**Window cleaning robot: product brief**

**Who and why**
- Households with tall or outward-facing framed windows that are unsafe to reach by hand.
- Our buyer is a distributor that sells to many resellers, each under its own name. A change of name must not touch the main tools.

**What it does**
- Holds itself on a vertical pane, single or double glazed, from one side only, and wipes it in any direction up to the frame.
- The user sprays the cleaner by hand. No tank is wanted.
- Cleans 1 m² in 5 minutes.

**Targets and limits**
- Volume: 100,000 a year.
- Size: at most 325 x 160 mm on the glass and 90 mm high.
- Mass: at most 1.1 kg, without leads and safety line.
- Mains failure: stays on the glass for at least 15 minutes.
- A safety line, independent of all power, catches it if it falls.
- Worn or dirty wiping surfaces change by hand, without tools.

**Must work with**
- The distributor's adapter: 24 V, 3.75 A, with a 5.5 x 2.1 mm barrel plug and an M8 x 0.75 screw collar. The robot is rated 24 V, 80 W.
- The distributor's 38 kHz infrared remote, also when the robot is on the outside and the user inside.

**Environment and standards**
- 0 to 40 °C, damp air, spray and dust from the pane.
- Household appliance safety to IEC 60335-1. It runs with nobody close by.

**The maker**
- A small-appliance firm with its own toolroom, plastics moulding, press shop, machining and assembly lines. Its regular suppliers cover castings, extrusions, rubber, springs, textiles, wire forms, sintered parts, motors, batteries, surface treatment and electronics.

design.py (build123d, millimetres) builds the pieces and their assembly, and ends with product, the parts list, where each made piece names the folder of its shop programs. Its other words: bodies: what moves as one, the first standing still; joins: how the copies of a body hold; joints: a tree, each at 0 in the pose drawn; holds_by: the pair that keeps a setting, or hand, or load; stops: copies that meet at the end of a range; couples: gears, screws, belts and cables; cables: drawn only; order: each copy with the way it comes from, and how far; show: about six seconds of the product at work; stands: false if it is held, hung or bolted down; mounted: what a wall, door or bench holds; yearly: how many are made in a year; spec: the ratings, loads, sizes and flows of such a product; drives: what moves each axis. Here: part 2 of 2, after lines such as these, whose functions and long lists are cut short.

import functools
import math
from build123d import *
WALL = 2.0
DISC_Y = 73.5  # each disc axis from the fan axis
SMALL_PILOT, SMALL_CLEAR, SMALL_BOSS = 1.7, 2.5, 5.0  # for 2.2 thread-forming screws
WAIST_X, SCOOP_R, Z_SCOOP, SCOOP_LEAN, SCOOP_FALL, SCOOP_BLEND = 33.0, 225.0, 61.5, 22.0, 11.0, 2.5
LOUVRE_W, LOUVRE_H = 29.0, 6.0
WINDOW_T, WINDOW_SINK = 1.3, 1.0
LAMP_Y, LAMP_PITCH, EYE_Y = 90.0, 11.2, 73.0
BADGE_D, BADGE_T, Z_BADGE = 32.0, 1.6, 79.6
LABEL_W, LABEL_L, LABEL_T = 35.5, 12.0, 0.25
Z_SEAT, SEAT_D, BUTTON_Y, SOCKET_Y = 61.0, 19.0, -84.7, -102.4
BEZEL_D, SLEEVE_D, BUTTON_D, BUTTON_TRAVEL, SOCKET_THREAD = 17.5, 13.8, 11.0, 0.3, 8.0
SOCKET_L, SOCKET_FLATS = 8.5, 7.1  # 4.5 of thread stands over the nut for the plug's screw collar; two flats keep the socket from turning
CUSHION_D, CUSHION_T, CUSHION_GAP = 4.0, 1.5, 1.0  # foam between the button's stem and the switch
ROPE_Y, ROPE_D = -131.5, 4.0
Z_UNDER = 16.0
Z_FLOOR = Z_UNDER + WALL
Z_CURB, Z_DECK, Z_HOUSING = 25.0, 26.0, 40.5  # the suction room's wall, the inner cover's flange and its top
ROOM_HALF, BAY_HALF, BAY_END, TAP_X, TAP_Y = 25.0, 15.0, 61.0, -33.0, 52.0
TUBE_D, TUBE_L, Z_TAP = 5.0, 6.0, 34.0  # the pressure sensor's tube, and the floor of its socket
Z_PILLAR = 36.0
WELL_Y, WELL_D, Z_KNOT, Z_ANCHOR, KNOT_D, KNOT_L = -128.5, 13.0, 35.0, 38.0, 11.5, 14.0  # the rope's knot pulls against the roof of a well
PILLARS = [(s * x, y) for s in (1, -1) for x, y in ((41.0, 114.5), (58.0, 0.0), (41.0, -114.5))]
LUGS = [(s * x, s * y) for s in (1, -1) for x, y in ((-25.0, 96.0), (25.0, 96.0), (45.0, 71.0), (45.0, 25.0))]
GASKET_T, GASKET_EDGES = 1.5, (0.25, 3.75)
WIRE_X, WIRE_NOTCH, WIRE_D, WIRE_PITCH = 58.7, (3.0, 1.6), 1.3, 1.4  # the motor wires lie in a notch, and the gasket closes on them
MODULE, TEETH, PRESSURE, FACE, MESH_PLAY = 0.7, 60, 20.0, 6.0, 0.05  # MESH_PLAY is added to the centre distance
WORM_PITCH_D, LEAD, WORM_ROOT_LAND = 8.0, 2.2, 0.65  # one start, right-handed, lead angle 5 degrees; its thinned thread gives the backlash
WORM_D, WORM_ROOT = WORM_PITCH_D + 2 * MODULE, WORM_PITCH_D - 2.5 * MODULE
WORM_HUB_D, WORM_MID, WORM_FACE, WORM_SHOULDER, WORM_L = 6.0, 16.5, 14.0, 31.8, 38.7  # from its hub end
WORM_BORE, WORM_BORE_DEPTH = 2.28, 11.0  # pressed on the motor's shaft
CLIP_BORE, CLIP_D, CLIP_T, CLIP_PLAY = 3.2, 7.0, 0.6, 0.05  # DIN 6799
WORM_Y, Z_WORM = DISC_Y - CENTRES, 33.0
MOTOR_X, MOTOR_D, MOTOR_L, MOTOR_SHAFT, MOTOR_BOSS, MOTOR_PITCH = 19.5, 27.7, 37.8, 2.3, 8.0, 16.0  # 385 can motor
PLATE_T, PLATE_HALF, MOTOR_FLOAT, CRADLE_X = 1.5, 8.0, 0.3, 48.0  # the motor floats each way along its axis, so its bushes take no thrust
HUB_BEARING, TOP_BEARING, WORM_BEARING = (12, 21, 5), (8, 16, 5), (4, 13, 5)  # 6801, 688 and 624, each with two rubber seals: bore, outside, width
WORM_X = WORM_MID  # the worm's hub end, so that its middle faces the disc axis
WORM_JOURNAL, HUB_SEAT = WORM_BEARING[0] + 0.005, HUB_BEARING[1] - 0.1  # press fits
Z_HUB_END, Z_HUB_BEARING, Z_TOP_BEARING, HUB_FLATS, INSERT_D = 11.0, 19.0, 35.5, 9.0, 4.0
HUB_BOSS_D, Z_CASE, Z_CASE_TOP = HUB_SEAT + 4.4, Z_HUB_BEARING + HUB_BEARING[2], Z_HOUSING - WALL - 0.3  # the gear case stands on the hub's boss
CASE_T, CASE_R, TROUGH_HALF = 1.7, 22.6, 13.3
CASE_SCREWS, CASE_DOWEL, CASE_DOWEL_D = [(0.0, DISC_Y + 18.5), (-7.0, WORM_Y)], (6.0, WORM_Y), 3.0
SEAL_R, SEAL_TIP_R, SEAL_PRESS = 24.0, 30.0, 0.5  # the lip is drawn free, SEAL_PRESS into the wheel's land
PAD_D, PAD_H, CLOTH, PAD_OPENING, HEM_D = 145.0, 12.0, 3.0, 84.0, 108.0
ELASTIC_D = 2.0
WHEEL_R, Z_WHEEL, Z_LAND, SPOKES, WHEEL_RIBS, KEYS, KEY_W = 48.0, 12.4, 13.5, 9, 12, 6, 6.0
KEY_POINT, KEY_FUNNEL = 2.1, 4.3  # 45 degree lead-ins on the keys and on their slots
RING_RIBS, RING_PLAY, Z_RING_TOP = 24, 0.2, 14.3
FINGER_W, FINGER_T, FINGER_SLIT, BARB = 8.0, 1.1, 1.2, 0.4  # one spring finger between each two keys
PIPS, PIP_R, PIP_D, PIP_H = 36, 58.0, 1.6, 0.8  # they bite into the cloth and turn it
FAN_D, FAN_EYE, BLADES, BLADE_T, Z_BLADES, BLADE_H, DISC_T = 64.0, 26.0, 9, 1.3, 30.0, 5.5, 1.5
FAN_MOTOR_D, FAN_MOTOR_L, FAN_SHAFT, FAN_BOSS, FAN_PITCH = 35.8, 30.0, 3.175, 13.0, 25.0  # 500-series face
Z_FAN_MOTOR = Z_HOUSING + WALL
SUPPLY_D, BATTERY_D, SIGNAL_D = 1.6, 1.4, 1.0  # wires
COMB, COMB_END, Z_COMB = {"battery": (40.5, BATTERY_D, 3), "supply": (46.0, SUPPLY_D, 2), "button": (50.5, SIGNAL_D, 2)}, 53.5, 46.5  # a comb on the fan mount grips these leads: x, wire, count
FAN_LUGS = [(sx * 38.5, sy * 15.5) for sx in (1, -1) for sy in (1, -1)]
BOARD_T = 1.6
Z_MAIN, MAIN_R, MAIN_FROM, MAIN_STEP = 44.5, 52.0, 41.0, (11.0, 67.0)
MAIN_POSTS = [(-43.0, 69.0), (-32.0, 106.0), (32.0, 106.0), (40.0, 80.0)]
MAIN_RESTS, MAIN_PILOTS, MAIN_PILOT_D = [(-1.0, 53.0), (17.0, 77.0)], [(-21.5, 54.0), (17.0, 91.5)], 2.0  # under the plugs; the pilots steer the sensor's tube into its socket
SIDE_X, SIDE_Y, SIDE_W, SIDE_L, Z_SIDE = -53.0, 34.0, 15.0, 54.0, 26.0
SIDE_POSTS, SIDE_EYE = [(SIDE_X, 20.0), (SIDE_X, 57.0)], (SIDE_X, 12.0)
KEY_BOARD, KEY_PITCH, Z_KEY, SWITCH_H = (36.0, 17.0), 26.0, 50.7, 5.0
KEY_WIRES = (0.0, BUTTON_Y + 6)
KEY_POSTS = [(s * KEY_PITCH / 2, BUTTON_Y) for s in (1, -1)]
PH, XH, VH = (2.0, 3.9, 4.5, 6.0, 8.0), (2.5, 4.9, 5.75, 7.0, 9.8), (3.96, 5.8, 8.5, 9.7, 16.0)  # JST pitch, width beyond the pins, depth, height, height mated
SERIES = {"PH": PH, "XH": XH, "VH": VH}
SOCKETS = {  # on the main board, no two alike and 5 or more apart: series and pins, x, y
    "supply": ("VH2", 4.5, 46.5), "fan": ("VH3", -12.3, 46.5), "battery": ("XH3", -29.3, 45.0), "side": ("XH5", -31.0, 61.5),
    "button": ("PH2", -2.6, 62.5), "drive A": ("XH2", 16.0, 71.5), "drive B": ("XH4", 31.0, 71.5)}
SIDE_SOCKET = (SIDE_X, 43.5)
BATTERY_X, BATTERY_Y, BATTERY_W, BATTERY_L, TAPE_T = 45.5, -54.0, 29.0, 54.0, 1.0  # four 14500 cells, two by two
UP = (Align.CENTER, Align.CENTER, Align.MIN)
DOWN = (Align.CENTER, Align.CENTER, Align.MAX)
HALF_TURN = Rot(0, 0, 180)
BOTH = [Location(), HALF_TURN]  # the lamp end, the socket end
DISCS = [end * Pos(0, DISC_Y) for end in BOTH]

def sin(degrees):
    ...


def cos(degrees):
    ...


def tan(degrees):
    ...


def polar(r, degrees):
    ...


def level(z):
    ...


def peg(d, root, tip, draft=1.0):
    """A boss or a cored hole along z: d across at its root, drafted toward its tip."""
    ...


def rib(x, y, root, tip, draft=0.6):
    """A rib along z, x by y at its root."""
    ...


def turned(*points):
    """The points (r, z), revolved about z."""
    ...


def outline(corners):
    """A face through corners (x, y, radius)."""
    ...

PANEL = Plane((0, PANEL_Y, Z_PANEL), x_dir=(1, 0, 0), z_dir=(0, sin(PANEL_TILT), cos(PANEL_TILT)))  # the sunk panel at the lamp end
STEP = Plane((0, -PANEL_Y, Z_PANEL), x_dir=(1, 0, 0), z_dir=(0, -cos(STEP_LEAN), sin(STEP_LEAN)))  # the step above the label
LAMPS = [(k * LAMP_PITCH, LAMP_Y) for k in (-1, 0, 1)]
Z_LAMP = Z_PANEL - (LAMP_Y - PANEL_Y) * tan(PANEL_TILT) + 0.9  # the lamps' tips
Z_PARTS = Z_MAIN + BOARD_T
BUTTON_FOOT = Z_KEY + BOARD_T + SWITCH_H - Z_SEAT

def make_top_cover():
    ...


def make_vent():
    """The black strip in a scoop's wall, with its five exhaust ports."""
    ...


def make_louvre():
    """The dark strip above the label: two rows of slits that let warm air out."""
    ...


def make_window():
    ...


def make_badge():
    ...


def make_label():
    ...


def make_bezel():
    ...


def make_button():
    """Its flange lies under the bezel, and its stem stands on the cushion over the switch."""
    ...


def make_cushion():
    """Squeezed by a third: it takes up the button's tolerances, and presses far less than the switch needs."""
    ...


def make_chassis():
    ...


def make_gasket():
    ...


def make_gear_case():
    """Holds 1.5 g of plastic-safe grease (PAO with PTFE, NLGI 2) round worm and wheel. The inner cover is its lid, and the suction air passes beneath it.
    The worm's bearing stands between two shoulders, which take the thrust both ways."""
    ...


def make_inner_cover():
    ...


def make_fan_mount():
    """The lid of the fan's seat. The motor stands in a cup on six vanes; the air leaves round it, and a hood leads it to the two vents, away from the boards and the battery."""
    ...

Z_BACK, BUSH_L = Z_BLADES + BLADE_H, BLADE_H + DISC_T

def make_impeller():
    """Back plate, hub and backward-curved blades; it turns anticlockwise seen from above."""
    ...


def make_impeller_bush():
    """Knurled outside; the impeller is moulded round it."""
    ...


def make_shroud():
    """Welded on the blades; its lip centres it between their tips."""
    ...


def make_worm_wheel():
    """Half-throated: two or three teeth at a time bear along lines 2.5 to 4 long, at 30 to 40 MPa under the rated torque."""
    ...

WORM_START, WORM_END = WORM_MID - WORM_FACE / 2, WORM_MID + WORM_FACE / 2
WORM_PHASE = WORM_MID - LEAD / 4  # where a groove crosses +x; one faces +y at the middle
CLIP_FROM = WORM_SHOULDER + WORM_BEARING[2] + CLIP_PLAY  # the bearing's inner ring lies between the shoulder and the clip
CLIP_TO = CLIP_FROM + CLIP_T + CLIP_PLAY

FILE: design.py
WORM_PROFILE = [(WORM_HUB_D / 2 - 0.3, 0), (WORM_HUB_D / 2, 0.3), (WORM_HUB_D / 2, WORM_START), (WORM_D / 2, WORM_START), (WORM_D / 2, WORM_END), (WORM_HUB_D / 2, WORM_END),
                (WORM_HUB_D / 2, WORM_SHOULDER), (WORM_JOURNAL / 2, WORM_SHOULDER), (WORM_JOURNAL / 2, CLIP_FROM), (CLIP_BORE / 2, CLIP_FROM), (CLIP_BORE / 2, CLIP_TO),
                (WORM_JOURNAL / 2, CLIP_TO), (WORM_JOURNAL / 2, WORM_L - 0.3), (WORM_JOURNAL / 2 - 0.3, WORM_L)]


def make_worm():
    with BuildPart() as p:
        bore = WORM_BORE / 2
        add(turned((bore + 0.3, 0), *WORM_PROFILE, (0, WORM_L), (0, WORM_BORE_DEPTH + 0.7), (bore, WORM_BORE_DEPTH), (bore, 0.3)))
        root, deep = WORM_ROOT / 2, (WORM_D - WORM_ROOT) / 2 + 0.2
        mouth = WORM_ROOT_LAND / 2 + deep * tan(PRESSURE)
        with BuildSketch(Plane.XZ, mode=Mode.PRIVATE) as groove:
            Polygon((root, -WORM_ROOT_LAND / 2), (root + deep, -mouth), (root + deep, mouth), (root, WORM_ROOT_LAND / 2), align=None)
        one_turn = sweep(groove.sketch, Edge.make_helix(LEAD, LEAD, root), is_frenet=True, mode=Mode.PRIVATE)
        for k in range(-4, 4):
            add(Pos(0, 0, WORM_PHASE + k * LEAD) * one_turn, mode=Mode.SUBTRACT)
    return p.part


PLATE_LOW, PLATE_TOP = Z_FLOOR - Z_WORM, BAY_HALF - 0.4
PLATE_CORNERS = [(PLATE_LOW, -PLATE_HALF, 1), (PLATE_TOP, -PLATE_HALF, 6), (PLATE_TOP, PLATE_HALF, 6), (PLATE_LOW, PLATE_HALF, 1)]
PLATE_HOLES = [(MOTOR_BOSS + 0.1, 0), (2.7, MOTOR_PITCH / 2), (2.7, -MOTOR_PITCH / 2)]  # diameter, x


def make_motor_plate():
    with BuildPart() as p:
        extrude(outline(PLATE_CORNERS), amount=PLATE_T)
        for d, x in PLATE_HOLES:
            with Locations((x, 0, PLATE_T)):
                Hole(d / 2)
    return p.part


def make_seal():
    """45 Shore A. Its lip lies on the wheel's greased land with 0.8 N, and the suction adds 1 N: 0.05 N m of drag at most."""
    low = Z_LAND - SEAL_PRESS
    with BuildPart() as p:
        add(turned((SEAL_R, Z_UNDER), (SEAL_R, Z_UNDER - 1), (SEAL_R + 1.6, Z_UNDER - 1), (SEAL_TIP_R - 0.3, low), (SEAL_TIP_R, low), (SEAL_TIP_R + 0.3, low + 0.7),
                   (SEAL_R + 2.4, Z_UNDER - 0.4), (SEAL_R + 2.4, Z_UNDER)))
    return p.part


Z_RING = CLOTH + WALL  # the ring's flange, on which the wheel's skirt stands
WHEEL_EYE, WHEEL_BOSS_R = 24.0, 8.0


def make_wheel():
    land, under, floor = SEAL_TIP_R + 1.5, Z_WHEEL - WALL, Z_HUB_END - WALL
    with BuildPart() as p:
        add(turned((WHEEL_EYE, Z_LAND), (land, Z_LAND), (land + 2, Z_WHEEL), (WHEEL_R, Z_WHEEL), (WHEEL_R - 0.1, Z_RING + 0.6), (WHEEL_R - 0.6, Z_RING), (WHEEL_R - 1.8, Z_RING), (WHEEL_R - WALL, under),
                   (land + 1.2, under), (land - 0.8, Z_LAND - WALL), (WHEEL_EYE + WALL, Z_LAND - WALL), (WHEEL_EYE + WALL - 0.1, floor), (WHEEL_EYE + 0.1, floor)))
        add(turned((0, floor), (WHEEL_BOSS_R - 0.1, floor), (WHEEL_BOSS_R, Z_LAND), (WHEEL_BOSS_R - 0.1, Z_FLOOR), (0, Z_FLOOR)))
        with PolarLocations((WHEEL_BOSS_R + WHEEL_EYE) / 2, SPOKES):
            add(rib(WHEEL_EYE - WHEEL_BOSS_R + 2, 2.8, Z_LAND, floor, 1))
        with PolarLocations((WHEEL_EYE + WHEEL_R) / 2, WHEEL_RIBS, 15):
            add(rib(WHEEL_R - WHEEL_EYE - 2, 1.4, Z_WHEEL, floor - 1, 1))
        with BuildPart(mode=Mode.PRIVATE) as key:  # pointed keys turn the pad ring; they reach the skirt's foot, so the ring's fingers grip only once they are in their slots
            add(rib(2.8, KEY_W, Z_WHEEL, Z_RING + 0.3, 1))
            chamfer(key.edges().group_by(Axis.Z)[0].filter_by(Axis.X), KEY_POINT)
        with PolarLocations(WHEEL_R + 0.4, KEYS):
            add(key.part)
        with BuildSketch(level(Z_FLOOR)):  # socket for the hub's flats
            Circle(HUB_BEARING[0] / 2 + 0.05)
            Rectangle(HUB_FLATS + 0.1, 2 * WHEEL_BOSS_R, mode=Mode.INTERSECT)
        extrude(amount=Z_HUB_END - Z_FLOOR, taper=0.7, mode=Mode.SUBTRACT)
        add(peg(3.4, Z_HUB_END, floor, 0), mode=Mode.SUBTRACT)
    return p.part


EDGE_R, EDGE_X = PAD_H / 2, (PAD_D - PAD_H) / 2  # the pad's round upper edge and its centre
BEND_R = CLOTH + 1.0  # the tighter edge at the glass
FLAT_R = PAD_D / 2 - BEND_R  # where the flat wiping face ends


def make_pad_ring():
    """The wheel's keys turn it; six fingers snap over the wheel's edge, on with about 25 N and off with about 50 N."""
    bore, r, bend = WHEEL_R + RING_PLAY, EDGE_R - CLOTH, BEND_R - CLOTH - 0.05  # the bend leaves draft below the parting line
    edge = lambda degrees: (EDGE_X + r * cos(degrees), EDGE_R + r * sin(degrees))
    with BuildPart() as p:
        with BuildSketch(Plane.XZ):
            with BuildLine():
                TangentArc((FLAT_R, CLOTH), (FLAT_R + bend, CLOTH + bend), tangent=(1, 0))
                Line((FLAT_R + bend, CLOTH + bend), edge(0))
                ThreePointArc(edge(0), edge(32), edge(65))
                Polyline(edge(65), (EDGE_X + 0.5, edge(65)[1]), (EDGE_X + 0.3, Z_RING), (bore + 1.9, Z_RING), (bore + 1.7, Z_RING_TOP), (bore + 0.7, Z_RING_TOP),
                         (bore + 0.1, Z_RING_TOP - 1), (bore, Z_RING), (PAD_OPENING / 2, Z_RING), (PAD_OPENING / 2, CLOTH), (FLAT_R, CLOTH))
            make_face()
        revolve(axis=Axis.Z)
        with PolarLocations((bore + EDGE_X) / 2 + 1, RING_RIBS, 7.5):  # ribs under the hem
            add(rib(EDGE_X - bore, 1.3, Z_RING, edge(65)[1], 1))
        half, knee = KEY_W / 2 + RING_PLAY, Z_RING_TOP - KEY_FUNNEL
        with BuildSketch(Plane.YZ.offset(bore - 1), mode=Mode.PRIVATE) as slot:  # slots for the wheel's keys, each under a funnel
            mirror(Polygon((0, Z_RING), (half - 0.1, Z_RING), (half, knee), (half + KEY_FUNNEL, Z_RING_TOP), (0, Z_RING_TOP), align=None), about=Plane.YZ)
        with PolarLocations(0, KEYS):
            add(extrude(Plane.YZ.offset(bore - 1) * slot.sketch_local, amount=3.5, dir=(1, 0, 0), mode=Mode.PRIVATE), mode=Mode.SUBTRACT)
        with PolarLocations(bore + 0.5, KEYS, 180 / KEYS):  # gaps for the fingers
            add(rib(5, FINGER_W + 2 * FINGER_SLIT + 0.2, Z_RING_TOP, Z_RING), mode=Mode.SUBTRACT)
        with BuildPart(mode=Mode.PRIVATE) as finger:
            tip, z = WHEEL_R - BARB, Z_WHEEL + 0.05
            add(turned((bore - 0.1, Z_RING), (bore + FINGER_T, Z_RING), (bore + FINGER_T - 0.15, Z_RING_TOP), (bore + 0.1, Z_RING_TOP),
                       (tip, z + BARB + 0.2), (tip, z + BARB), (bore, z - RING_PLAY)))
            with Locations((bore, 0)):
                add(rib(5, FINGER_W, Z_RING, Z_RING_TOP), mode=Mode.INTERSECT)
        with PolarLocations(0, KEYS, 180 / KEYS):
            add(finger.part)
        with PolarLocations(PIP_R, PIPS):
            add(peg(PIP_D, CLOTH, CLOTH - PIP_H, 30))
    return p.part


def make_pad():
    """Microfibre cloth, gathered over the ring by the elastic in its hem."""
    eye, hem, inside, outside = PAD_OPENING / 2, HEM_D / 2, PAD_D / 2 - CLOTH, PAD_D / 2
    with BuildPart() as p:
        with BuildSketch(Plane.XZ):
            with BuildLine():
                Line((FLAT_R, 0), (eye, 0))
                RadiusArc((eye, 0), (eye + CLOTH, CLOTH), CLOTH)  # overlocked edge
                Line((eye + CLOTH, CLOTH), (FLAT_R, CLOTH))
                TangentArc((FLAT_R, CLOTH), (inside, BEND_R), tangent=(1, 0))
                Line((inside, BEND_R), (inside, EDGE_R))
                TangentArc((inside, EDGE_R), (EDGE_X, PAD_H - CLOTH), tangent=(0, 1))
                Line((EDGE_X, PAD_H - CLOTH), (hem + CLOTH, PAD_H - CLOTH))
                RadiusArc((hem + CLOTH, PAD_H - CLOTH), (hem, PAD_H), CLOTH)
                Line((hem, PAD_H), (EDGE_X, PAD_H))
                TangentArc((EDGE_X, PAD_H), (outside, EDGE_R), tangent=(1, 0))
                Line((outside, EDGE_R), (outside, BEND_R))
                TangentArc((outside, BEND_R), (FLAT_R, 0), tangent=(0, -1))
            make_face()
        revolve(axis=Axis.Z)
    return p.part


def make_elastic():
    r, z = polar(CLOTH + ELASTIC_D / 2 - 0.2, 205)
    with BuildPart() as p:
        with Locations((0, 0, PAD_H + z)):
            Torus(HEM_D / 2 + CLOTH + r, ELASTIC_D / 2)
    return p.part


def make_main_board():
    with BuildPart() as p:
        with BuildSketch() as s:
            with Locations((0, DISC_Y)):
                Circle(MAIN_R)
            add(outline([(-60, 0, 0), (60, 0, 0), (60, MAIN_STEP[1], 0), (*MAIN_STEP, 0), (MAIN_STEP[0], MAIN_FROM, 0), (-60, MAIN_FROM, 0)]), mode=Mode.SUBTRACT)
            fillet([v for v in s.vertices() if v.Y < DISC_Y - 1], 2)
            with Locations(*MAIN_POSTS):
                Circle(1.6, mode=Mode.SUBTRACT)
            with Locations(*MAIN_PILOTS):
                Circle(MAIN_PILOT_D / 2 + 0.05, mode=Mode.SUBTRACT)
            for kind, x, y in (SOCKETS["supply"], SOCKETS["fan"]):  # pins and polarising peg of the JST VH headers
                pins = int(kind[2])
                with Locations((x, y)):
                    with GridLocations(VH[0], 0, pins, 1):
                        Circle(0.85, mode=Mode.SUBTRACT)
                    with Locations((-(pins - 1) * VH[0] / 2 - 1.5, 3.4)):
                        Circle(0.72, mode=Mode.SUBTRACT)
        extrude(amount=BOARD_T)
    return p.part


def small_board(x, y, wide, long, posts):
    with BuildPart() as p:
        with BuildSketch():
            with Locations((x, y)):
                RectangleRounded(wide, long, 1.5)
            with Locations(*posts):
                Circle(SMALL_CLEAR / 2, mode=Mode.SUBTRACT)
        extrude(amount=BOARD_T)
    return p.part


def make_side_board():
    return small_board(SIDE_X, SIDE_Y, SIDE_W, SIDE_L, SIDE_POSTS)


def make_button_board():
    return small_board(0, BUTTON_Y, *KEY_BOARD, KEY_POSTS)


TAPE_CORNERS = [(sx * 7, sy * 23, 2) for sx, sy in ((-1, -1), (1, -1), (1, 1), (-1, 1))]


def make_battery_tape():
    with BuildPart() as p:
        extrude(outline(TAPE_CORNERS), amount=TAPE_T)
    return p.part


# Bought parts

def make_screw(d, length, head, high, point):
    """A cross-recessed pan head; point: the length of its tip."""
    with BuildPart() as p:
        add(turned((0, -length), (d / 2 - point / 2, -length), (d / 2, point - length), (d / 2, 0), (head / 2, 0), (head / 2, high * 0.55), (head * 0.32, high), (0, high)))
        for turn in (0, 90):
            with Locations(Rot(0, 0, turn)):
                add(rib(head * 0.52, d * 0.26, high, high * 0.45, 8), mode=Mode.SUBTRACT)
    return p.part


def make_ring(bore, outside, wide):
    with BuildPart() as p:
        Cylinder(outside / 2, wide, align=UP)
        Hole(bore / 2)
    return p.part


def make_insert():
    with BuildPart() as p:
        Cylinder(INSERT_D / 2, 5, align=DOWN)
        Hole(1.5)
    return p.part


def make_bearing(bore, outside, wide):
    """The inner and the outer ring."""
    race = bore + 0.35 * (outside - bore)
    return make_ring(bore, race, wide), make_ring(race + 0.2, outside, wide)


def make_clip():
    with BuildPart() as p:
        add(make_ring(CLIP_BORE, CLIP_D, CLIP_T))
        with BuildSketch():
            Polygon((0, -1.35), (1, -1.35), (CLIP_D / 2, -2), (CLIP_D / 2, 2), (1, 1.35), (0, 1.35), align=None)
        extrude(amount=CLIP_T, mode=Mode.SUBTRACT)
    return p.part


def make_knot():
    with BuildPart() as p:
        Cylinder(KNOT_D / 2, KNOT_L, align=DOWN)
        fillet(p.edges().filter_by(GeomType.CIRCLE), ROPE_D / 2)
    return p.part


def make_well_plug():
    """Two ribs hold it in its hole; the face under its head is z = 0."""
    r = WELL_D / 2
    with BuildPart() as p:
        add(turned((0, -0.8), (r + 0.8, -0.8), (r + 0.8, 0), (r - 0.4, 0), (r - 0.4, 1.5), (r + 0.02, 1.5), (r + 0.02, 1.9), (r - 0.4, 2.5), (r - 0.4, 3.2), (r, 3.2), (r, 3.6), (r - 0.6, 4.5),
                   (r - 1.3, 4.5), (r - 1.3, 0.2), (0, 0.2)))
    return p.part


def make_motor(d, long, shaft, boss, pitch, screw, tabs):
    """A can motor's case, its face on z = 0: vented end cap, two tabs and two tapped holes."""
    with BuildPart() as p:
        Cylinder(d / 2, long, align=DOWN)
        fillet(p.edges().filter_by(GeomType.CIRCLE), 0.8)
        add([peg(boss, 0, 2, 0), peg(boss - 1, -long, -long - 2.5, 0)])
        with Locations((0, 0, -long)):
            with GridLocations(0, tabs, 1, 2):
                Box(2.8, 0.5, 2, align=DOWN)
            with PolarLocations(d * 0.3, 4, 45):
                Box(1.8, d * 0.22, 2, align=UP, mode=Mode.SUBTRACT)
        add(peg(shaft + 0.1, 2, -long - 2.5, 0), mode=Mode.SUBTRACT)
        with GridLocations(pitch, 0, 2, 1):
            add(peg(screw, 0, -4, 0), mode=Mode.SUBTRACT)
        add(peg(d * 0.62 + 0.6, -6, 6 - long, 0), mode=Mode.SUBTRACT)
    return p.part


def make_rotor(d, long, shaft, reach):
    """That motor's armature and shaft."""
    with BuildPart() as p:
        add([peg(shaft, reach, -long - 2.7, 0), peg(d * 0.62, -6.1, 6.1 - long, 0)])
        chamfer(p.edges().sort_by(Axis.Z)[-1], 0.3)
    return p.part


def make_dc_socket():
    """For a 5.5 x 2.1 barrel plug with a screw collar; its shoulder is z = 0."""
    with BuildPart() as p:
        add(peg(SOCKET_THREAD, 0, SOCKET_L, 0))
        Box(SOCKET_FLATS, 2 * SOCKET_THREAD, SOCKET_L, align=UP, mode=Mode.INTERSECT)
        add(peg(10.6, 0, -7, 0))
        add(peg(5.8, SOCKET_L, SOCKET_L - 9.5, 0), mode=Mode.SUBTRACT)
        add(peg(2, SOCKET_L - 9.5, SOCKET_L - 1.3, 0))
        with Locations((0, 0, -7)), GridLocations(5, 0, 2, 1):
            Box(0.5, 2.4, 3, align=DOWN)
    return p.part


def make_socket_nut():
    with BuildPart() as p:
        with BuildSketch():
            RegularPolygon(5.5, 6, major_radius=False)
        extrude(amount=2)
        add(turned((4, 0), (5.5, 0), (6.5, 0.55), (6.5, 1.45), (5.5, 2), (4, 2)), mode=Mode.INTERSECT)
    return p.part


def make_switch():
    """A 6 x 6 tact switch: its case and its plunger."""
    with BuildPart() as case:
        Box(6, 6, 3.5, align=UP)
        add(peg(3.6, 3.5, 2 - BUTTON_TRAVEL, 0), mode=Mode.SUBTRACT)
    with BuildPart() as plunger:
        add(peg(3.5, 2, SWITCH_H, 0))
    return case.part, plunger.part


def make_lamp():
    """A 3 mm LED on its spacer."""
    high = Z_LAMP - Z_PARTS
    with BuildPart() as p:
        add([peg(3.8, 0, high - 4.2, 0), peg(3, 0, high, 0)])
        fillet(p.edges().sort_by(Axis.Z)[-1], 1.4)
    return p.part


def make_ir_receiver():
    with BuildPart() as p:
        Box(5, 4, 2.2, align=UP)
        with Locations((0, 0, 2.2)):
            Sphere(1.8)
    return p.part


def make_pressure_sensor():
    with BuildPart() as p:
        Box(7, 7, 3.5, align=UP)
        add(peg(3.2, 3.5, 9.5, 0))
        add(peg(1, 9.5, 3.5, 0), mode=Mode.SUBTRACT)
    return p.part


def make_socket(kind):
    """A shrouded JST header with its keyway."""
    pitch, beyond, deep, high, _ = SERIES[kind[:2]]
    wide = (int(kind[2]) - 1) * pitch + beyond
    with BuildPart() as p:
        Box(wide, deep, high, align=UP)
        with Locations((0, 0, 2)):
            Box(wide - 1.6, deep - 1.6, high, align=UP, mode=Mode.SUBTRACT)
            with Locations((0, -deep / 2)):
                Box(1.6, 2, high, align=UP, mode=Mode.SUBTRACT)
    return p.part


def make_plug(kind):
    pitch, beyond, deep, high, mated = SERIES[kind[:2]]
    wide = (int(kind[2]) - 1) * pitch + beyond
    with BuildPart() as p:
        with Locations((0, 0, 2)):
            Box(wide - 1.6, deep - 1.56, mated - 2, align=UP)  # a friction fit
            with Locations((0, 0.6 - deep / 2)):
                Box(1.4, 1.2, high - 2, align=UP)
        with Locations((0, 0, mated)):
            Box(wide, deep - 1, 1, align=DOWN)
    return p.part


def make_battery():
    with BuildPart() as p:
        with BuildSketch(Plane.XZ):
            RectangleRounded(BATTERY_W, BATTERY_W, BATTERY_W / 4)
        extrude(amount=BATTERY_L / 2, both=True)
        fillet(p.faces().filter_by(Axis.Y).edges(), 1.5)
    return p.part


# Wiring

def wire(corners, d, finish):
    """A cable on the body, led round the corners in bends of over three diameters."""
    corners = [Vector(c) for c in corners]
    ways = [(b - a).normalized() for a, b in zip(corners, corners[1:])]
    through = [(corners[0], ways[0])]
    for corner, before, after in zip(corners[1:], ways, ways[1:]):
        run = 3.3 * d * tan(before.get_angle(after) / 2)
        through += [(corner - before * run, before), (corner + after * run, after)]
    through.append((corners[-1], ways[-1]))
    return {"d": d, "finish": finish, "through": [["body", [round(v, 2) for v in point], [round(v, 3) for v in way]] for point, way in through]}


def lead(corners, d, colours):
    """Wires side by side; a corner is its place and the step from one wire to the next."""
    return [wire([Vector(at) + Vector(step) * (k - (len(colours) - 1) / 2) for at, step in corners], d, f"{colour} plastic") for k, colour in enumerate(colours)]


def plug_in(name, rise, apart=1):
    """The last two corners of a lead: over its plug on the main board, and down into it; its wires stand so many pins apart."""
    kind, x, y = SOCKETS[name]
    pitch, *_, mated = SERIES[kind[:2]]
    return [((x, y, Z_PARTS + mated + up), (apart * pitch, 0, 0)) for up in (rise, 0)]


def motor_leads(way):
    """From a drive motor's tabs, through the notch under the gasket and up beside the hump."""
    low, out, step = Z_CURB - WIRE_NOTCH[1] + WIRE_D / 2 + 0.02, WORM_Y - BAY_HALF - 10, (WIRE_PITCH, 0, 0)
    corners = [((WIRE_X, WORM_Y, Z_WORM - 1.4), (WIRE_PITCH, MOTOR_TABS, 0)), ((WIRE_X, WORM_Y, low), (WIRE_PITCH, MOTOR_TABS, 0)), ((WIRE_X, out, low), step), ((WIRE_X, out, 42), step)]
    return [tuple((way * x, way * y, z) for x, y, z in corner) for corner in corners]


def through_comb(name):
    """Two corners of a lead that lies in the comb."""
    x, d, _ = COMB[name]
    return [((x, y, Z_COMB), (d + 0.05, 0, 0)) for y in (-6, 6)]


MOTOR_TABS, FAN_TABS = 17.0, 22.0
PAIR, ACROSS = ("black", "red"), (1.7, 0, 0)
Z_TABS = Z_FAN_MOTOR + FAN_MOTOR_L + 1.3
Z_BATTERY = Z_FLOOR + TAPE_T + BATTERY_W / 2

# Rails. 24 V, 3.75 A: the adapter, through the locking DC socket, the supply lead (VH, 10 A) and a 5 A fuse, to a surge diode and 470 uF.
# 14.8 V, 1.8 A: the battery, through its lead, a 3 A fuse and the latch Q2, which lets no more than 0.05 mA pass while the robot is off.
# Two diodes join them to the rail of the fan's converter and of the one that makes 3.3 V, 60 mA.
# Fan motor: converter U8, 18 V, 2.8 A and about 5 A at most, fan lead (VH, 10 A). The latch alone keeps it on, whatever the controller does.
# It draws 2,800 Pa from the adapter, with 2.2 A of the 24 V; 1,800 Pa from the battery, for 20 minutes.
# Drive motors: H-bridges U4 and U5 on the 24 V rail alone, drive leads (XH, 3 A). Their shunts allow 1.1 A, for one or for both together, so the adapter gives 3.3 A at most.
# A power cut stops them, and the worms hold the discs. There are no brakes and no encoders.
# Charger: U3, 16.8 V and 0.29 A, with the pack's thermistor; the latch holds it off while the fan runs.
# Button, by its lead: it pulls the bridges' current limit down to 0.06 A, and tells the controller, which keeps them off and leaves the fan running; a long press clears the latch.
# Gyro and rear infrared receiver: side board, five-wire lead. Pressure sensor, front receiver, lamps and the 85 dB buzzer: on the main board.
# The controller's program (gait, alarms) is not written here
CABLES = [
    *lead([((0, SOCKET_Y + 1.2, 49.8), (5, 0, 0)), ((-1, -95, 46.5), (3, 0, 0)), ((-8, -84, 46.5), (1.8, 0, 0)), ((-8, -66, 47), (1.7, -0.9, 0)), ((28, -42, 52), (1.2, -1.4, 0)), ((46, -18, 52), (1.7, -0.6, 0)),
           *through_comb("supply"), ((44, 19, 49), (1.7, 0.6, 0)), ((27, 38, 56), (1.0, 1.5, 0)), ((17, 40, 70), (1.2, 1.4, 0)), *plug_in("supply", 9)], SUPPLY_D, PAIR),
    *lead([((0, 1.4, Z_TABS), (FAN_TABS, 0, 0)), ((0, 10, Z_TABS), (FAN_TABS, 0, 0)), ((0, 27, Z_TABS), ACROSS), ((0, 38.5, Z_TABS), ACROSS), *plug_in("fan", 10, 2)], SUPPLY_D, PAIR),
    *lead([((48, BATTERY_Y + BATTERY_L / 2, 40), ACROSS), ((48, -21, 40), ACROSS), ((42, -13, Z_COMB), (1.7, 0.4, 0)), *through_comb("battery"), ((38, 18, 48), (1.5, 0.6, 0)), ((29, 29, 50.5), (1.1, 1.1, 0)),
           ((14, 37.5, 53), (0.3, 1.2, 0.9)), ((-14, 37.8, 57), (0, 1.2, 0.9)), ((-22, 38, 63), (0.8, 1.3, 0)), *plug_in("battery", 8)], BATTERY_D, ("black", "yellow", "red")),
    *lead([*motor_leads(1), ((51, 33, 52), (1.1, 1.1, 0)), ((36, 52, 55), (1.1, 1.1, 0)), ((20, 60, 60), (1.3, 0.8, 0)), *plug_in("drive A", 4.8)], WIRE_D, PAIR),
    *lead([*motor_leads(-1), ((-47, -6, 49), (-1.5, 0.7, 0)), ((-38, 24, 50), (-1.2, 0.9, 0)), ((-15, 38, 49), (0, 1.5, 0)), ((7, 38, 48), (0, 1.5, 0)), ((22, 46, 53), (-0.8, 1.3, 0)),
           ((31, 58, 63), (-1.5, 0, 0)), *plug_in("drive B", 7, -1)], WIRE_D, PAIR),
    *lead([((*KEY_WIRES, Z_KEY), (3.6, 0, 0)), ((*KEY_WIRES, 45), (3.6, 0, 0)), ((16, -72, 45), (1, -1, 0)), ((32, -54, 52), (1, -0.7, 0)), ((50.5, -24, 52), (1.1, -0.3, 0)), *through_comb("button"),
           ((48, 21, 49), (1.1, 0.4, 0)), ((30, 45, 57), (0.8, 0.9, 0)), ((12, 57, 59), (0.5, 1.2, 0)), *plug_in("button", 5)], SIGNAL_D, ("white", "white")),
    *lead([((*SIDE_SOCKET, Z_SIDE + BOARD_T + XH[4]), (0, XH[0], 0)), ((*SIDE_SOCKET, 49), (0, 1.2, 0)), ((-41, 47, 52), (-0.8, 0.3, 1.2)), ((-33, 52, 60), (0.6, -1.3, 0.7)), *plug_in("side", 7)], SIGNAL_D, ("white",) * 5),
    wire([(0, ROPE_Y, Z_KNOT), (0, ROPE_Y, 54.5), (4, -152, 53), (18, -196, ROPE_D / 2), (62, -290, ROPE_D / 2)], ROPE_D, "black rubber"),  # the first stretch of the braided safety rope
]

LAMP_NAMES = ["Blue lamp", "Red lamp", "Green lamp"]
HEADERS = [kind for kind, _, _ in SOCKETS.values()]
MAIN_HEADERS = [f"{kind} socket-1" for kind in HEADERS]
ALL_HEADERS = [*MAIN_HEADERS, "XH5 socket-2"]
COVER_PLUGS = [f"{SOCKETS[name][0]} plug-1" for name in ("supply", "button")]  # their leads are soldered to the socket and the button board


def copies(name, first, last=None):
    return [f"{name}-{k}" for k in range(first, (last or first) + 1)]


def disc(k):
    return [f"{name}-{k}" for name in ("Pad", "Pad elastic", "Pad ring", "Wheel", "Hub screw", "Hub insert", "Worm wheel", "Hub bearing inner", "Top bearing inner")]


def tapped(d, pitch, apart):
    return [{"male": False, "d": d, "pitch": pitch, "from": [s * apart / 2, 0, 0], "to": [s * apart / 2, 0, -4]} for s in (1, -1)]


def made(folder, material, finish):
    return {"folder": folder, "material": material, "finish": finish}


def put(names, way=None, travel=None):
    return {"put": [names] if isinstance(names, str) else names, **({"from": list(way), "travel": travel} if way else {})}


ABOVE, BELOW = (0, 0, 1), (0, 0, -1)


def drive_steps(k, way):
    """One disc drive: its case, the worm wheel, then the motor with its worm; the grease goes in last."""
    front = (-way, 0, 0)
    return [
        put(f"Gear case-{k}", ABOVE, 30), put(copies("Case screw", 2 * k - 1, 2 * k), ABOVE, 30),
        {"group": f"hub {k}", "steps": [put(f"Worm wheel-{k}"), put(f"Hub insert-{k}", BELOW, 10), put([f"Top bearing inner-{k}", f"Top bearing outer-{k}"], ABOVE, 10)]},
        put(f"@hub {k}", ABOVE, 40),
        {"group": f"drive {k}", "steps": [put([f"Drive motor-{k}", f"Drive rotor-{k}"]), put(f"Motor plate-{k}", front, 20), put(copies("Motor screw", 2 * k - 1, 2 * k), front, 20),
                                          put(f"Worm-{k}", front, 15), put([f"Worm bearing inner-{k}", f"Worm bearing outer-{k}"], front, 10), put(f"Worm clip-{k}", BELOW, 8)]},
        put(f"@drive {k}", ABOVE, 35)]


DRIVE_MOTOR = "DC motor, 385 can with a four-pole bonded neodymium ring, 24 V 13 W, 5500 rpm, stall 125 mN m, with PTC protector"
FAN_MOTOR = "DC fan motor 36 x 30, 18 V 50 W, 21000 rpm"
SWITCH = "tact switch 6 x 6 x 5, 3.6 N, with return spring"
BLACK, WHITE = "black plastic", "white plastic"

product = {
    "name": "Twin-disc window cleaning robot",
    "yearly": 100000,
    "pieces": {
        "Top cover": made("top_cover", "ABS V0", WHITE),
        "Vent": made("vent", "ABS", BLACK),
        "Louvre": made("louvre", "ABS", BLACK),
        "Window": made("window", "PC", "#0c0c10 plastic"),
        "Badge": made("badge", "ABS", "#202022 plastic"),
        "Label": made("label", "PET", BLACK),
        "Bezel": made("bezel", "ABS", BLACK),
        "Button": made("button", "ABS", "#dcdcdc plastic"),
        "Button cushion": made("cushion", "foam", "dark grey rubber"),
        "Chassis": made("chassis", "ABS V0", BLACK),
        "Inner cover": made("inner_cover", "ABS V0", "#1c1c1e plastic"),
        "Gasket": made("gasket", "foam", "dark grey rubber"),
        "Gear case": made("gear_case", "PA6-GF30", "#262628 plastic"),
        "Fan mount": made("fan_mount", "PA6-GF30", "#262628 plastic"),
        "Impeller": made("impeller", "PA6-GF30", "grey plastic"),
        "Impeller bush": made("impeller_bush", "brass C360", "brass"),
        "Impeller shroud": made("shroud", "PA6-GF30", "grey plastic"),
        "Worm wheel": made("worm_wheel", "acetal (POM)", WHITE),
        "Worm": made("worm", "brass C360", "brass"),
        "Motor plate": made("motor_plate", "galvanised steel DX51D", "zinc steel"),
        "Lip seal": made("seal", "rubber NBR", "black rubber"),
        "Wheel": made("wheel", "ABS", BLACK),
        "Pad ring": made("pad_ring", "ABS", BLACK),
        "Pad": made("pad", "fabric", "#a4a4a2 fabric"),
        "Main board": made("main_board", "FR4", "green plastic"),
        "Side board": made("side_board", "FR4", "green plastic"),
        "Button board": made("button_board", "FR4", "green plastic"),
        "Battery tape": made("battery_tape", "foam", "dark grey rubber"),
        "Drive motor": {"bought": DRIVE_MOTOR, "finish": "zinc steel", "material": "steel", "grams": 47, "threads": tapped(2.5, 0.45, MOTOR_PITCH)},
        "Drive rotor": {"bought": DRIVE_MOTOR, "finish": "steel", "material": "steel", "grams": 23},
        "Fan motor": {"bought": FAN_MOTOR, "finish": "zinc steel", "material": "steel", "grams": 80, "threads": tapped(3, 0.5, FAN_PITCH)},
        "Fan rotor": {"bought": FAN_MOTOR, "finish": "steel", "material": "steel", "grams": 35},
        **{f"{place} bearing {ring}": {"bought": f"BEARING {size}"} for place, size in (("Hub", 6801), ("Top", 688), ("Worm", 624)) for ring in ("inner", "outer")},  # all 2RS
        "Worm clip": {"bought": f"DIN6799 {CLIP_BORE}"},
        "Hub insert": {"bought": "INSERT M3x5"},
        # The three kinds of machine screw go in with thread locker
        "Hub screw": {"bought": "ISO7045 M3x6"},
        "Fan motor screw": {"bought": "ISO7045 M3x5"},
        "Motor screw": {"bought": "ISO7045 M2.5x4"},
        **{name: {"bought": "TAPPING 2.9x9.5"} for name in ("Cover screw", "Deck screw", "Mount screw", "Board screw")},
        **{name: {"bought": "TAPPING 2.2x6.5"} for name in ("Small screw", "Case screw")},
        "Battery": {"bought": "lithium-ion pack 4S 14500, 14.8 V 600 mAh, with protection board and thermistor", "finish": "#1560d8 plastic", "material": "cells", "grams": 86},
        "DC socket": {"bought": "locking DC panel socket 5.5 x 2.1, 24 V 5 A, M8 x 0.75 with two flats", "finish": "chrome", "material": "brass", "grams": 4,
                      "threads": [{"male": True, "d": 8, "pitch": 0.75, "from": [0, 0, 0], "to": [0, 0, SOCKET_L]}]},
        "Socket nut": {"bought": "panel nut M8 x 0.75, 11 across flats", "finish": "chrome", "material": "brass", "grams": 1,
                       "threads": [{"male": False, "d": 8, "pitch": 0.75, "from": [0, 0, 0], "to": [0, 0, 2]}]},
        "Switch": {"bought": SWITCH, "finish": BLACK, "material": "PA6", "grams": 0.2},
        "Switch plunger": {"bought": SWITCH, "finish": BLACK, "material": "PA6", "grams": 0.1},
        **{name: {"bought": f"LED 3 mm {name.split()[0].lower()} 2 mA on a nylon spacer", "finish": f"{colour} plastic", "material": "epoxy", "grams": 0.3} for name, colour in zip(LAMP_NAMES, ("#1e90ff", "#f01818", "#28a028"))},
        "IR receiver": {"bought": "infrared receiver IRM-H638T, 38 kHz, 3.3 V", "finish": BLACK, "material": "epoxy", "grams": 0.4},
        "Pressure sensor": {"bought": "gauge pressure sensor XGZP6859D, 0 to -10 kPa, 3.3 V", "finish": BLACK, "material": "PPS", "grams": 0.5},
        "Pressure tube": {"bought": "silicone tube 3 x 5, 6 long", "finish": "#e8e8e0 rubber", "material": "silicone", "grams": 0.1},
        "Rope knot": {"bought": "braided polyester rope 4 mm, 150 kgf, its end tied in a figure-of-eight knot", "finish": "black fabric", "material": "fabric", "grams": 1},
        "Well plug": {"bought": "ribbed blanking plug for a 13 mm hole", "finish": BLACK, "material": "LDPE", "grams": 0.3},
        "Pad elastic": {"bought": "round elastic cord 2 mm", "finish": "#a4a4a2 fabric", "material": "rubber", "grams": 1},

        **{f"{name} {part}": {"bought": f"JST {name[:2]} {word}, {name[2]} pins", "finish": "#f2efe4 plastic", "material": "PA6", "grams": 0.4}
           for name in HEADERS for part, word in (("socket", "header"), ("plug", "crimp housing"))},
    },
    "bodies": {
        "disc A": disc(1),
        "body": ["Chassis-1", "Top cover-1", "Inner cover-1", "Gasket-1", "Fan mount-1", "Fan motor-1", "Louvre-1", "Window-1", "Badge-1", "Label-1", "Bezel-1", "Main board-1", "Side board-1", "Button board-1",
                 "Battery-1", "Battery tape-1", "DC socket-1", "Socket nut-1", "Switch-1", "Pressure sensor-1", "Pressure tube-1", "Rope knot-1", "Well plug-1", *[f"{name}-1" for name in LAMP_NAMES],
                 *[c for name in ("Vent", "Lip seal", "Gear case", "Drive motor", "Motor plate", "Hub bearing outer", "Top bearing outer", "Worm bearing outer", "Fan motor screw", "IR receiver") for c in copies(name, 1, 2)],
                 *[c for name in ("Motor screw", "Mount screw", "Board screw", "Small screw", "Case screw") for c in copies(name, 1, 4)], *copies("Cover screw", 1, len(PILLARS)), *copies("Deck screw", 1, len(LUGS)),
                 *ALL_HEADERS, *[name.replace("socket", "plug") for name in ALL_HEADERS]],
        "disc B": disc(2),
        "worm A": ["Worm-1", "Drive rotor-1", "Worm bearing inner-1", "Worm clip-1"],
        "worm B": ["Worm-2", "Drive rotor-2", "Worm bearing inner-2", "Worm clip-2"],
        "fan": ["Impeller-1", "Impeller bush-1", "Impeller shroud-1", "Fan rotor-1"],
        "button": ["Button-1", "Button cushion-1", "Switch plunger-1"],  # the cushion gives about 0.6 more before the plunger moves
    },
    "joins": [
        *[[f"{a}-{k}", f"{b}-{k}", how] for k in (1, 2) for a, b, how in (
            ("Hub insert", "Worm wheel", "press"), ("Top bearing inner", "Worm wheel", "press"), ("Hub bearing inner", "Worm wheel", "press"),
            ("Worm", "Drive rotor", "press"), ("Worm bearing inner", "Worm", "press"), ("Worm clip", "Worm", "snap"), ("Pad ring", "Wheel", "snap"), ("Pad elastic", "Pad", "sew"))],  # the knurled inserts are set with heat
        *[[f"{name}-{k}", on, how] for k in (1, 2) for name, on, how in (("Hub bearing outer", "Chassis-1", "press"), ("Lip seal", "Chassis-1", "glue"), ("Vent", "Top cover-1", "glue"))],
        *[[f"{name}-1", "Top cover-1", "glue"] for name in ("Louvre", "Window", "Badge", "Label", "Bezel")],
        ["Impeller shroud-1", "Impeller-1", "weld"], ["Impeller-1", "Impeller bush-1", "overmould"], ["Impeller bush-1", "Fan rotor-1", "press"],
        ["Button cushion-1", "Button-1", "glue"], ["Gasket-1", "Inner cover-1", "glue"], ["Battery tape-1", "Chassis-1", "glue"], ["Battery-1", "Battery tape-1", "glue"],
        ["Pressure tube-1", "Inner cover-1", "press"], ["Pressure tube-1", "Pressure sensor-1", "press"], ["Well plug-1", "Chassis-1", "press"],
        *[[name, "Main board-1", "solder"] for name in (*MAIN_HEADERS, *[f"{lamp}-1" for lamp in LAMP_NAMES], "IR receiver-1", "Pressure sensor-1")],
        ["XH5 socket-2", "Side board-1", "solder"], ["IR receiver-2", "Side board-1", "solder"], ["Switch-1", "Button board-1", "solder"],
        *[[name.replace("socket", "plug"), name, "press"] for name in ALL_HEADERS],  # the plugs hold by their own detents
    ],
    "joints": [
        {"name": "disc A", "type": "hinge", "on": "disc A", "moves": "body", "at": [0, DISC_Y, Z_WORM], "axis": [0, 0, -1]},
        {"name": "disc B", "type": "hinge", "on": "body", "moves": "disc B", "at": [0, -DISC_Y, Z_WORM], "axis": [0, 0, 1]},
        {"name": "worm A", "type": "hinge", "on": "body", "moves": "worm A", "at": [0, WORM_Y, Z_WORM], "axis": [-1, 0, 0]},
        {"name": "worm B", "type": "hinge", "on": "body", "moves": "worm B", "at": [0, -WORM_Y, Z_WORM], "axis": [1, 0, 0]},
        {"name": "fan", "type": "hinge", "on": "body", "moves": "fan", "at": [0, 0, Z_BACK], "axis": [0, 0, 1]},
        {"name": "button", "type": "slide", "on": "body", "moves": "button", "at": [0, BUTTON_Y, Z_SEAT], "axis": [0, 0, -1], "range": [0, BUTTON_TRAVEL], "holds_by": ["Switch plunger-1", "Switch-1"]},
    ],
    "stops": [{"joint": "button", "at": 0, "between": ["Button-1", "Bezel-1"]}, {"joint": "button", "at": BUTTON_TRAVEL, "between": ["Switch plunger-1", "Switch-1"]}],
    "couples": [{"follows": f"worm {end}", "drive": f"disc {end}", "ratio": TEETH, "between": [f"Worm-{k}", f"Worm wheel-{k}"]} for k, end in ((1, "A"), (2, "B"))],
    # 30 mN m (0.75 A) at 4200 rpm through 60:1, greased, at 50% gives 0.9 N m at 70 rpm; 44 mN m at the joint limit of 1.1 A gives 1.3 N m.
    # On a pane, the level body asks 0.7 N m of the pivot disc, a wiping pad about 0.6 N m, and a lip seal 0.05 N m more.
    # The fan's peak is that of its converter's limit.
    "drives": [*[{"joint": f"disc {end}", "by": [f"Drive motor-{k}", f"Drive rotor-{k}"], "rated": 0.9, "peak": 1.3, "speed": 420} for k, end in ((1, "A"), (2, "B"))],
               {"joint": "fan", "by": ["Fan motor-1", "Fan rotor-1"], "rated": 0.016, "peak": 0.03, "speed": 126000}],
    "stands": False, "mounted": ["Pad-1"],
    "cables": CABLES,
    "order": [
        put("Chassis-1"),
        *[put([f"Hub bearing inner-{k}", f"Hub bearing outer-{k}"], ABOVE, 30) for k in (1, 2)],
        put(copies("Lip seal", 1, 2), BELOW, 10), *drive_steps(1, 1), *drive_steps(2, -1),
        {"group": "inner cover", "steps": [put("Inner cover-1"), put("Gasket-1", BELOW, 10)]},
        put("@inner cover", ABOVE, 30), put(copies("Deck screw", 1, len(LUGS)), ABOVE, 35),
        {"group": "impeller", "steps": [put("Impeller bush-1"), put("Impeller-1", BELOW, 10), put("Impeller shroud-1", BELOW, 10)]},  # the bush goes in at the mould
        {"group": "fan", "steps": [put("Fan mount-1"), put(["Fan motor-1", "Fan rotor-1"], ABOVE, 30), put(copies("Fan motor screw", 1, 2), BELOW, 20), put("@impeller", BELOW, 12)]},
        put("@fan", ABOVE, 25), put(copies("Mount screw", 1, 4), ABOVE, 45),
        {"group": "side board", "steps": [put("Side board-1"), put("XH5 socket-2", ABOVE, 10), put("IR receiver-2", BELOW, 10)]},
        put("@side board", ABOVE, 30), put(copies("Small screw", 1, 2), ABOVE, 30),
        {"group": "main board", "steps": [put("Main board-1"), put("Pressure sensor-1", BELOW, 10), put([*MAIN_HEADERS, "IR receiver-1", *[f"{name}-1" for name in LAMP_NAMES]], ABOVE, 10),
                                          put("Pressure tube-1", BELOW, 10)]},
        put("@main board", ABOVE, 25), put(copies("Board screw", 1, 4), ABOVE, 30),
        put("Battery tape-1", ABOVE, 35), put("Battery-1", ABOVE, 35),
        put([plug for name in ALL_HEADERS if (plug := name.replace("socket", "plug")) not in COVER_PLUGS], ABOVE, 15),
        {"group": "button board", "steps": [put("Button board-1"), put(["Switch-1", "Switch plunger-1"], ABOVE, 10)]},
        {"group": "cover", "steps": [
            put("Top cover-1"), put(["Window-1", "Badge-1", "Label-1", "Bezel-1"], ABOVE, 25),
            {"put": ["Vent-1"], "path": [[-5, 0, 0], [0, 0, -55]]}, {"put": ["Vent-2"], "path": [[5, 0, 0], [0, 0, -55]]},
            {"put": ["Louvre-1"], "path": [list(STEP.z_dir * -3), [0, 0, -50]]},
            put("DC socket-1", BELOW, 45), put("Socket nut-1", ABOVE, 20), put("Button-1", BELOW, 40), put("Button cushion-1", BELOW, 35),
            put("@button board", BELOW, 35), put(copies("Small screw", 3, 4), BELOW, 35)]},
        put(COVER_PLUGS, ABOVE, 15),  # meanwhile the cover stands on edge beside the comb
        put("@cover", ABOVE, 55), put(copies("Cover screw", 1, len(PILLARS)), BELOW, 35),
        put("Rope knot-1", BELOW, 25), put("Well plug-1", BELOW, 10),  # the rope is threaded down through fairlead and well, knotted and drawn back
        put(copies("Wheel", 1, 2), BELOW, 12), put(copies("Hub screw", 1, 2), BELOW, 15),
        *[step for k in (1, 2) for step in ({"group": f"pad {k}", "steps": [put(f"Pad ring-{k}"), put(f"Pad-{k}", BELOW, 15), put(f"Pad elastic-{k}", ABOVE, 15)]}, put(f"@pad {k}", BELOW, 15))],  # the hem is stretched over the ring
    ],
    "show": [
        {"move": {"button": BUTTON_TRAVEL}, "seconds": 0.3},
        {"move": {"button": 0, "fan": 720}, "light": True, "seconds": 0.7},
        {"move": {"disc A": 30, "disc B": 200, "fan": 2520}, "seconds": 1.3},
        {"move": {"disc A": -30, "disc B": -200, "fan": 5400}, "seconds": 2.2},
        {"move": {"disc A": 0, "disc B": 0, "fan": 7200}, "seconds": 1.3},
    ],
    "spec": {
        "size": [2 * DISC_Y + PAD_D, PAD_D, None],
        "grams": 1000,
        "volts": 24, "watts": 80,
        "loads": [{"joint": "disc B", "newton_metres": 1.3}, {"on": "Chassis-1", "newtons": 58, "way": [0, 0, -1], "at": [0, 0, Z_FLOOR]}],
        "flows": [{"of": "air", "bar": 0.028, "in": [0, y + 15, 2], "out": [WAIST_X - 3, 0, 67.5], "bore": 4} for y in (DISC_Y, -DISC_Y)],
    },
}

if __name__ == "__main__":
    FLIP = Rot(180, 0, 0)
    along_worm = lambda x: [end * Pos(x, WORM_Y, Z_WORM) * Rot(0, -90, 0) for end in BOTH]
    on_discs = lambda z: [axis * Pos(0, 0, z) for axis in DISCS]
    fan_face = Pos(0, 0, Z_FAN_MOTOR) * Rot(0, 0, 90) * FLIP
    on_switch = Pos(0, BUTTON_Y, Z_KEY + BOARD_T)
    headers = {kind: [Pos(x, y, Z_PARTS)] for kind, x, y in SOCKETS.values()}
    headers["XH5"].append(Pos(*SIDE_SOCKET, Z_SIDE + BOARD_T) * Rot(0, 0, 90))

    vent, seal, worm_wheel, worm, plate = make_vent(), make_seal(), make_worm_wheel(), make_worm(), make_motor_plate()
    wheel, pad_ring, pad, elastic, gear_case, clip = make_wheel(), make_pad_ring(), make_pad(), make_elastic(), make_gear_case(), make_clip()
    motor, rotor = make_motor(MOTOR_D, MOTOR_L, MOTOR_SHAFT, MOTOR_BOSS, MOTOR_PITCH, 2.5, MOTOR_TABS), make_rotor(MOTOR_D, MOTOR_L, MOTOR_SHAFT, 13)
    hub_bearing, top_bearing, worm_bearing = make_bearing(*HUB_BEARING), make_bearing(*TOP_BEARING), make_bearing(*WORM_BEARING)
    tapping, small = make_screw(2.9, 9.5, 5.5, 2.4, 2.3), make_screw(2.2, 6.5, 4.2, 1.8, 1.8)
    m3x6, m3x5, m25x4 = make_screw(3, 6, 5.6, 2.4, 0.4), make_screw(3, 5, 5.6, 2.4, 0.4), make_screw(2.5, 4, 5, 2.1, 0.3)
    insert, lamp, receiver, switch = make_insert(), make_lamp(), make_ir_receiver(), make_switch()
    sockets, plugs = ({kind: make(kind) for kind in HEADERS} for make in (make_socket, make_plug))

    assembly = Compound(children=[
        Location() * make_chassis(),  # Chassis-1
        Location() * make_top_cover(),  # Top cover-1
        *[end * vent for end in BOTH],  # Vent
        STEP.location * Pos(0, LOUVRE_H / 2 + 0.15, -WALL) * make_louvre(),  # Louvre-1
        PANEL.location * Pos(0, 0, -WINDOW_SINK) * make_window(),  # Window-1
        Pos(0, 0, Z_BADGE) * make_badge(),  # Badge-1
        HALF_TURN * PANEL.location * Pos(0, LABEL_L / 2 + 0.5) * make_label(),  # Label-1
        Pos(0, BUTTON_Y, Z_SEAT) * make_bezel(),  # Bezel-1
        Pos(0, BUTTON_Y, Z_SEAT) * make_button(),  # Button-1
        Pos(0, BUTTON_Y, Z_SEAT + BUTTON_FOOT + CUSHION_GAP - CUSHION_T) * make_cushion(),  # Button cushion-1
        Pos(0, 0, Z_KEY) * make_button_board(),  # Button board-1
        on_switch * switch[0],  # Switch-1
        on_switch * switch[1],  # Switch plunger-1
        Pos(0, SOCKET_Y, Z_SEAT - WALL) * make_dc_socket(),  # DC socket-1
        Pos(0, SOCKET_Y, Z_SEAT) * make_socket_nut(),  # Socket nut-1
        Pos(0, WELL_Y, Z_KNOT) * make_knot(),  # Rope knot-1
        Pos(0, WELL_Y, Z_UNDER) * make_well_plug(),  # Well plug-1
        Location() * make_inner_cover(),  # Inner cover-1
        Pos(0, 0, Z_DECK - GASKET_T) * make_gasket(),  # Gasket-1
        *[end * gear_case for end in BOTH],  # Gear case
        Location() * make_fan_mount(),  # Fan mount-1
        fan_face * make_motor(FAN_MOTOR_D, FAN_MOTOR_L, FAN_SHAFT, FAN_BOSS, FAN_PITCH, 3, FAN_TABS),  # Fan motor-1
        fan_face * make_rotor(FAN_MOTOR_D, FAN_MOTOR_L, FAN_SHAFT, Z_FAN_MOTOR - Z_BLADES),  # Fan rotor-1
        Location() * make_impeller(),  # Impeller-1
        Pos(0, 0, Z_BLADES) * make_impeller_bush(),  # Impeller bush-1
        Location() * make_shroud(),  # Impeller shroud-1
        *[at * motor for at in along_worm(MOTOR_X)],  # Drive motor
        *[at * rotor for at in along_worm(MOTOR_X)],  # Drive rotor
        *[at * plate for at in along_worm(MOTOR_X)],  # Motor plate
        *[at * Pos(s * MOTOR_PITCH / 2, 0, PLATE_T) * m25x4 for at in along_worm(MOTOR_X) for s in (1, -1)],  # Motor screw
        *[at * worm for at in along_worm(WORM_X)],  # Worm
        *[at * worm_bearing[0] for at in along_worm(WORM_X - WORM_SHOULDER)],  # Worm bearing inner
        *[at * worm_bearing[1] for at in along_worm(WORM_X - WORM_SHOULDER)],  # Worm bearing outer
        *[at * clip for at in along_worm(WORM_X - CLIP_FROM)],  # Worm clip
        *[at * worm_wheel for at in DISCS],  # Worm wheel
        *[at * hub_bearing[0] for at in on_discs(Z_HUB_BEARING)],  # Hub bearing inner
        *[at * hub_bearing[1] for at in on_discs(Z_HUB_BEARING)],  # Hub bearing outer
        *[at * top_bearing[0] for at in on_discs(Z_TOP_BEARING)],  # Top bearing inner
        *[at * top_bearing[1] for at in on_discs(Z_TOP_BEARING)],  # Top bearing outer
        *[at * FLIP * insert for at in on_discs(Z_HUB_END)],  # Hub insert
        *[at * seal for at in DISCS],  # Lip seal
        *[at * wheel for at in DISCS],  # Wheel
        *[at * FLIP * m3x6 for at in on_discs(Z_HUB_END - WALL)],  # Hub screw
        *[at * pad_ring for at in DISCS],  # Pad ring
        *[at * pad for at in DISCS],  # Pad
        *[at * elastic for at in DISCS],  # Pad elastic
        Pos(0, 0, Z_MAIN) * make_main_board(),  # Main board-1
        Pos(0, 0, Z_SIDE) * make_side_board(),  # Side board-1
        Pos(*LAMPS[0], Z_PARTS) * lamp,  # Blue lamp-1
        Pos(*LAMPS[1], Z_PARTS) * lamp,  # Red lamp-1
        Pos(*LAMPS[2], Z_PARTS) * lamp,  # Green lamp-1
        Pos(0, EYE_Y, Z_PARTS) * receiver,  # IR receiver-1
        Pos(*SIDE_EYE, Z_SIDE) * FLIP * receiver,  # IR receiver-2
        Pos(TAP_X, TAP_Y, Z_MAIN) * FLIP * make_pressure_sensor(),  # Pressure sensor-1
        Pos(TAP_X, TAP_Y, Z_TAP + 1) * make_ring(3, TUBE_D, TUBE_L),  # Pressure tube-1
        *[at * sockets["VH2"] for at in headers["VH2"]],  # VH2 socket
        *[at * plugs["VH2"] for at in headers["VH2"]],  # VH2 plug
        *[at * sockets["VH3"] for at in headers["VH3"]],  # VH3 socket
        *[at * plugs["VH3"] for at in headers["VH3"]],  # VH3 plug
        *[at * sockets["PH2"] for at in headers["PH2"]],  # PH2 socket
        *[at * plugs["PH2"] for at in headers["PH2"]],  # PH2 plug
        *[at * sockets["XH2"] for at in headers["XH2"]],  # XH2 socket
        *[at * plugs["XH2"] for at in headers["XH2"]],  # XH2 plug
        *[at * sockets["XH3"] for at in headers["XH3"]],  # XH3 socket
        *[at * plugs["XH3"] for at in headers["XH3"]],  # XH3 plug
        *[at * sockets["XH4"] for at in headers["XH4"]],  # XH4 socket
        *[at * plugs["XH4"] for at in headers["XH4"]],  # XH4 plug
        *[at * sockets["XH5"] for at in headers["XH5"]],  # XH5 socket
        *[at * plugs["XH5"] for at in headers["XH5"]],  # XH5 plug
        Pos(BATTERY_X, BATTERY_Y, Z_FLOOR) * make_battery_tape(),  # Battery tape-1
        Pos(BATTERY_X, BATTERY_Y, Z_BATTERY) * make_battery(),  # Battery-1
        *[Pos(x, y, Z_PILLAR - WALL) * FLIP * tapping for x, y in PILLARS],  # Cover screw
        *[Pos(x, y, Z_DECK + WALL) * tapping for x, y in LUGS],  # Deck screw
        *[Pos(x, y, Z_FAN_MOTOR) * tapping for x, y in FAN_LUGS],  # Mount screw
        *[Pos(x, y, Z_PARTS) * tapping for x, y in MAIN_POSTS],  # Board screw
        *[Pos(x, y, Z_SIDE + BOARD_T) * small for x, y in SIDE_POSTS],  # Small screw
        *[Pos(x, y, Z_KEY) * FLIP * small for x, y in KEY_POSTS],  # Small screw
        *[end * Pos(x, y, Z_CASE + CASE_T) * small for end in BOTH for x, y in CASE_SCREWS],  # Case screw
        *[Pos(0, s * FAN_PITCH / 2, Z_HOUSING) * FLIP * m3x5 for s in (1, -1)],  # Fan motor screw
    ])
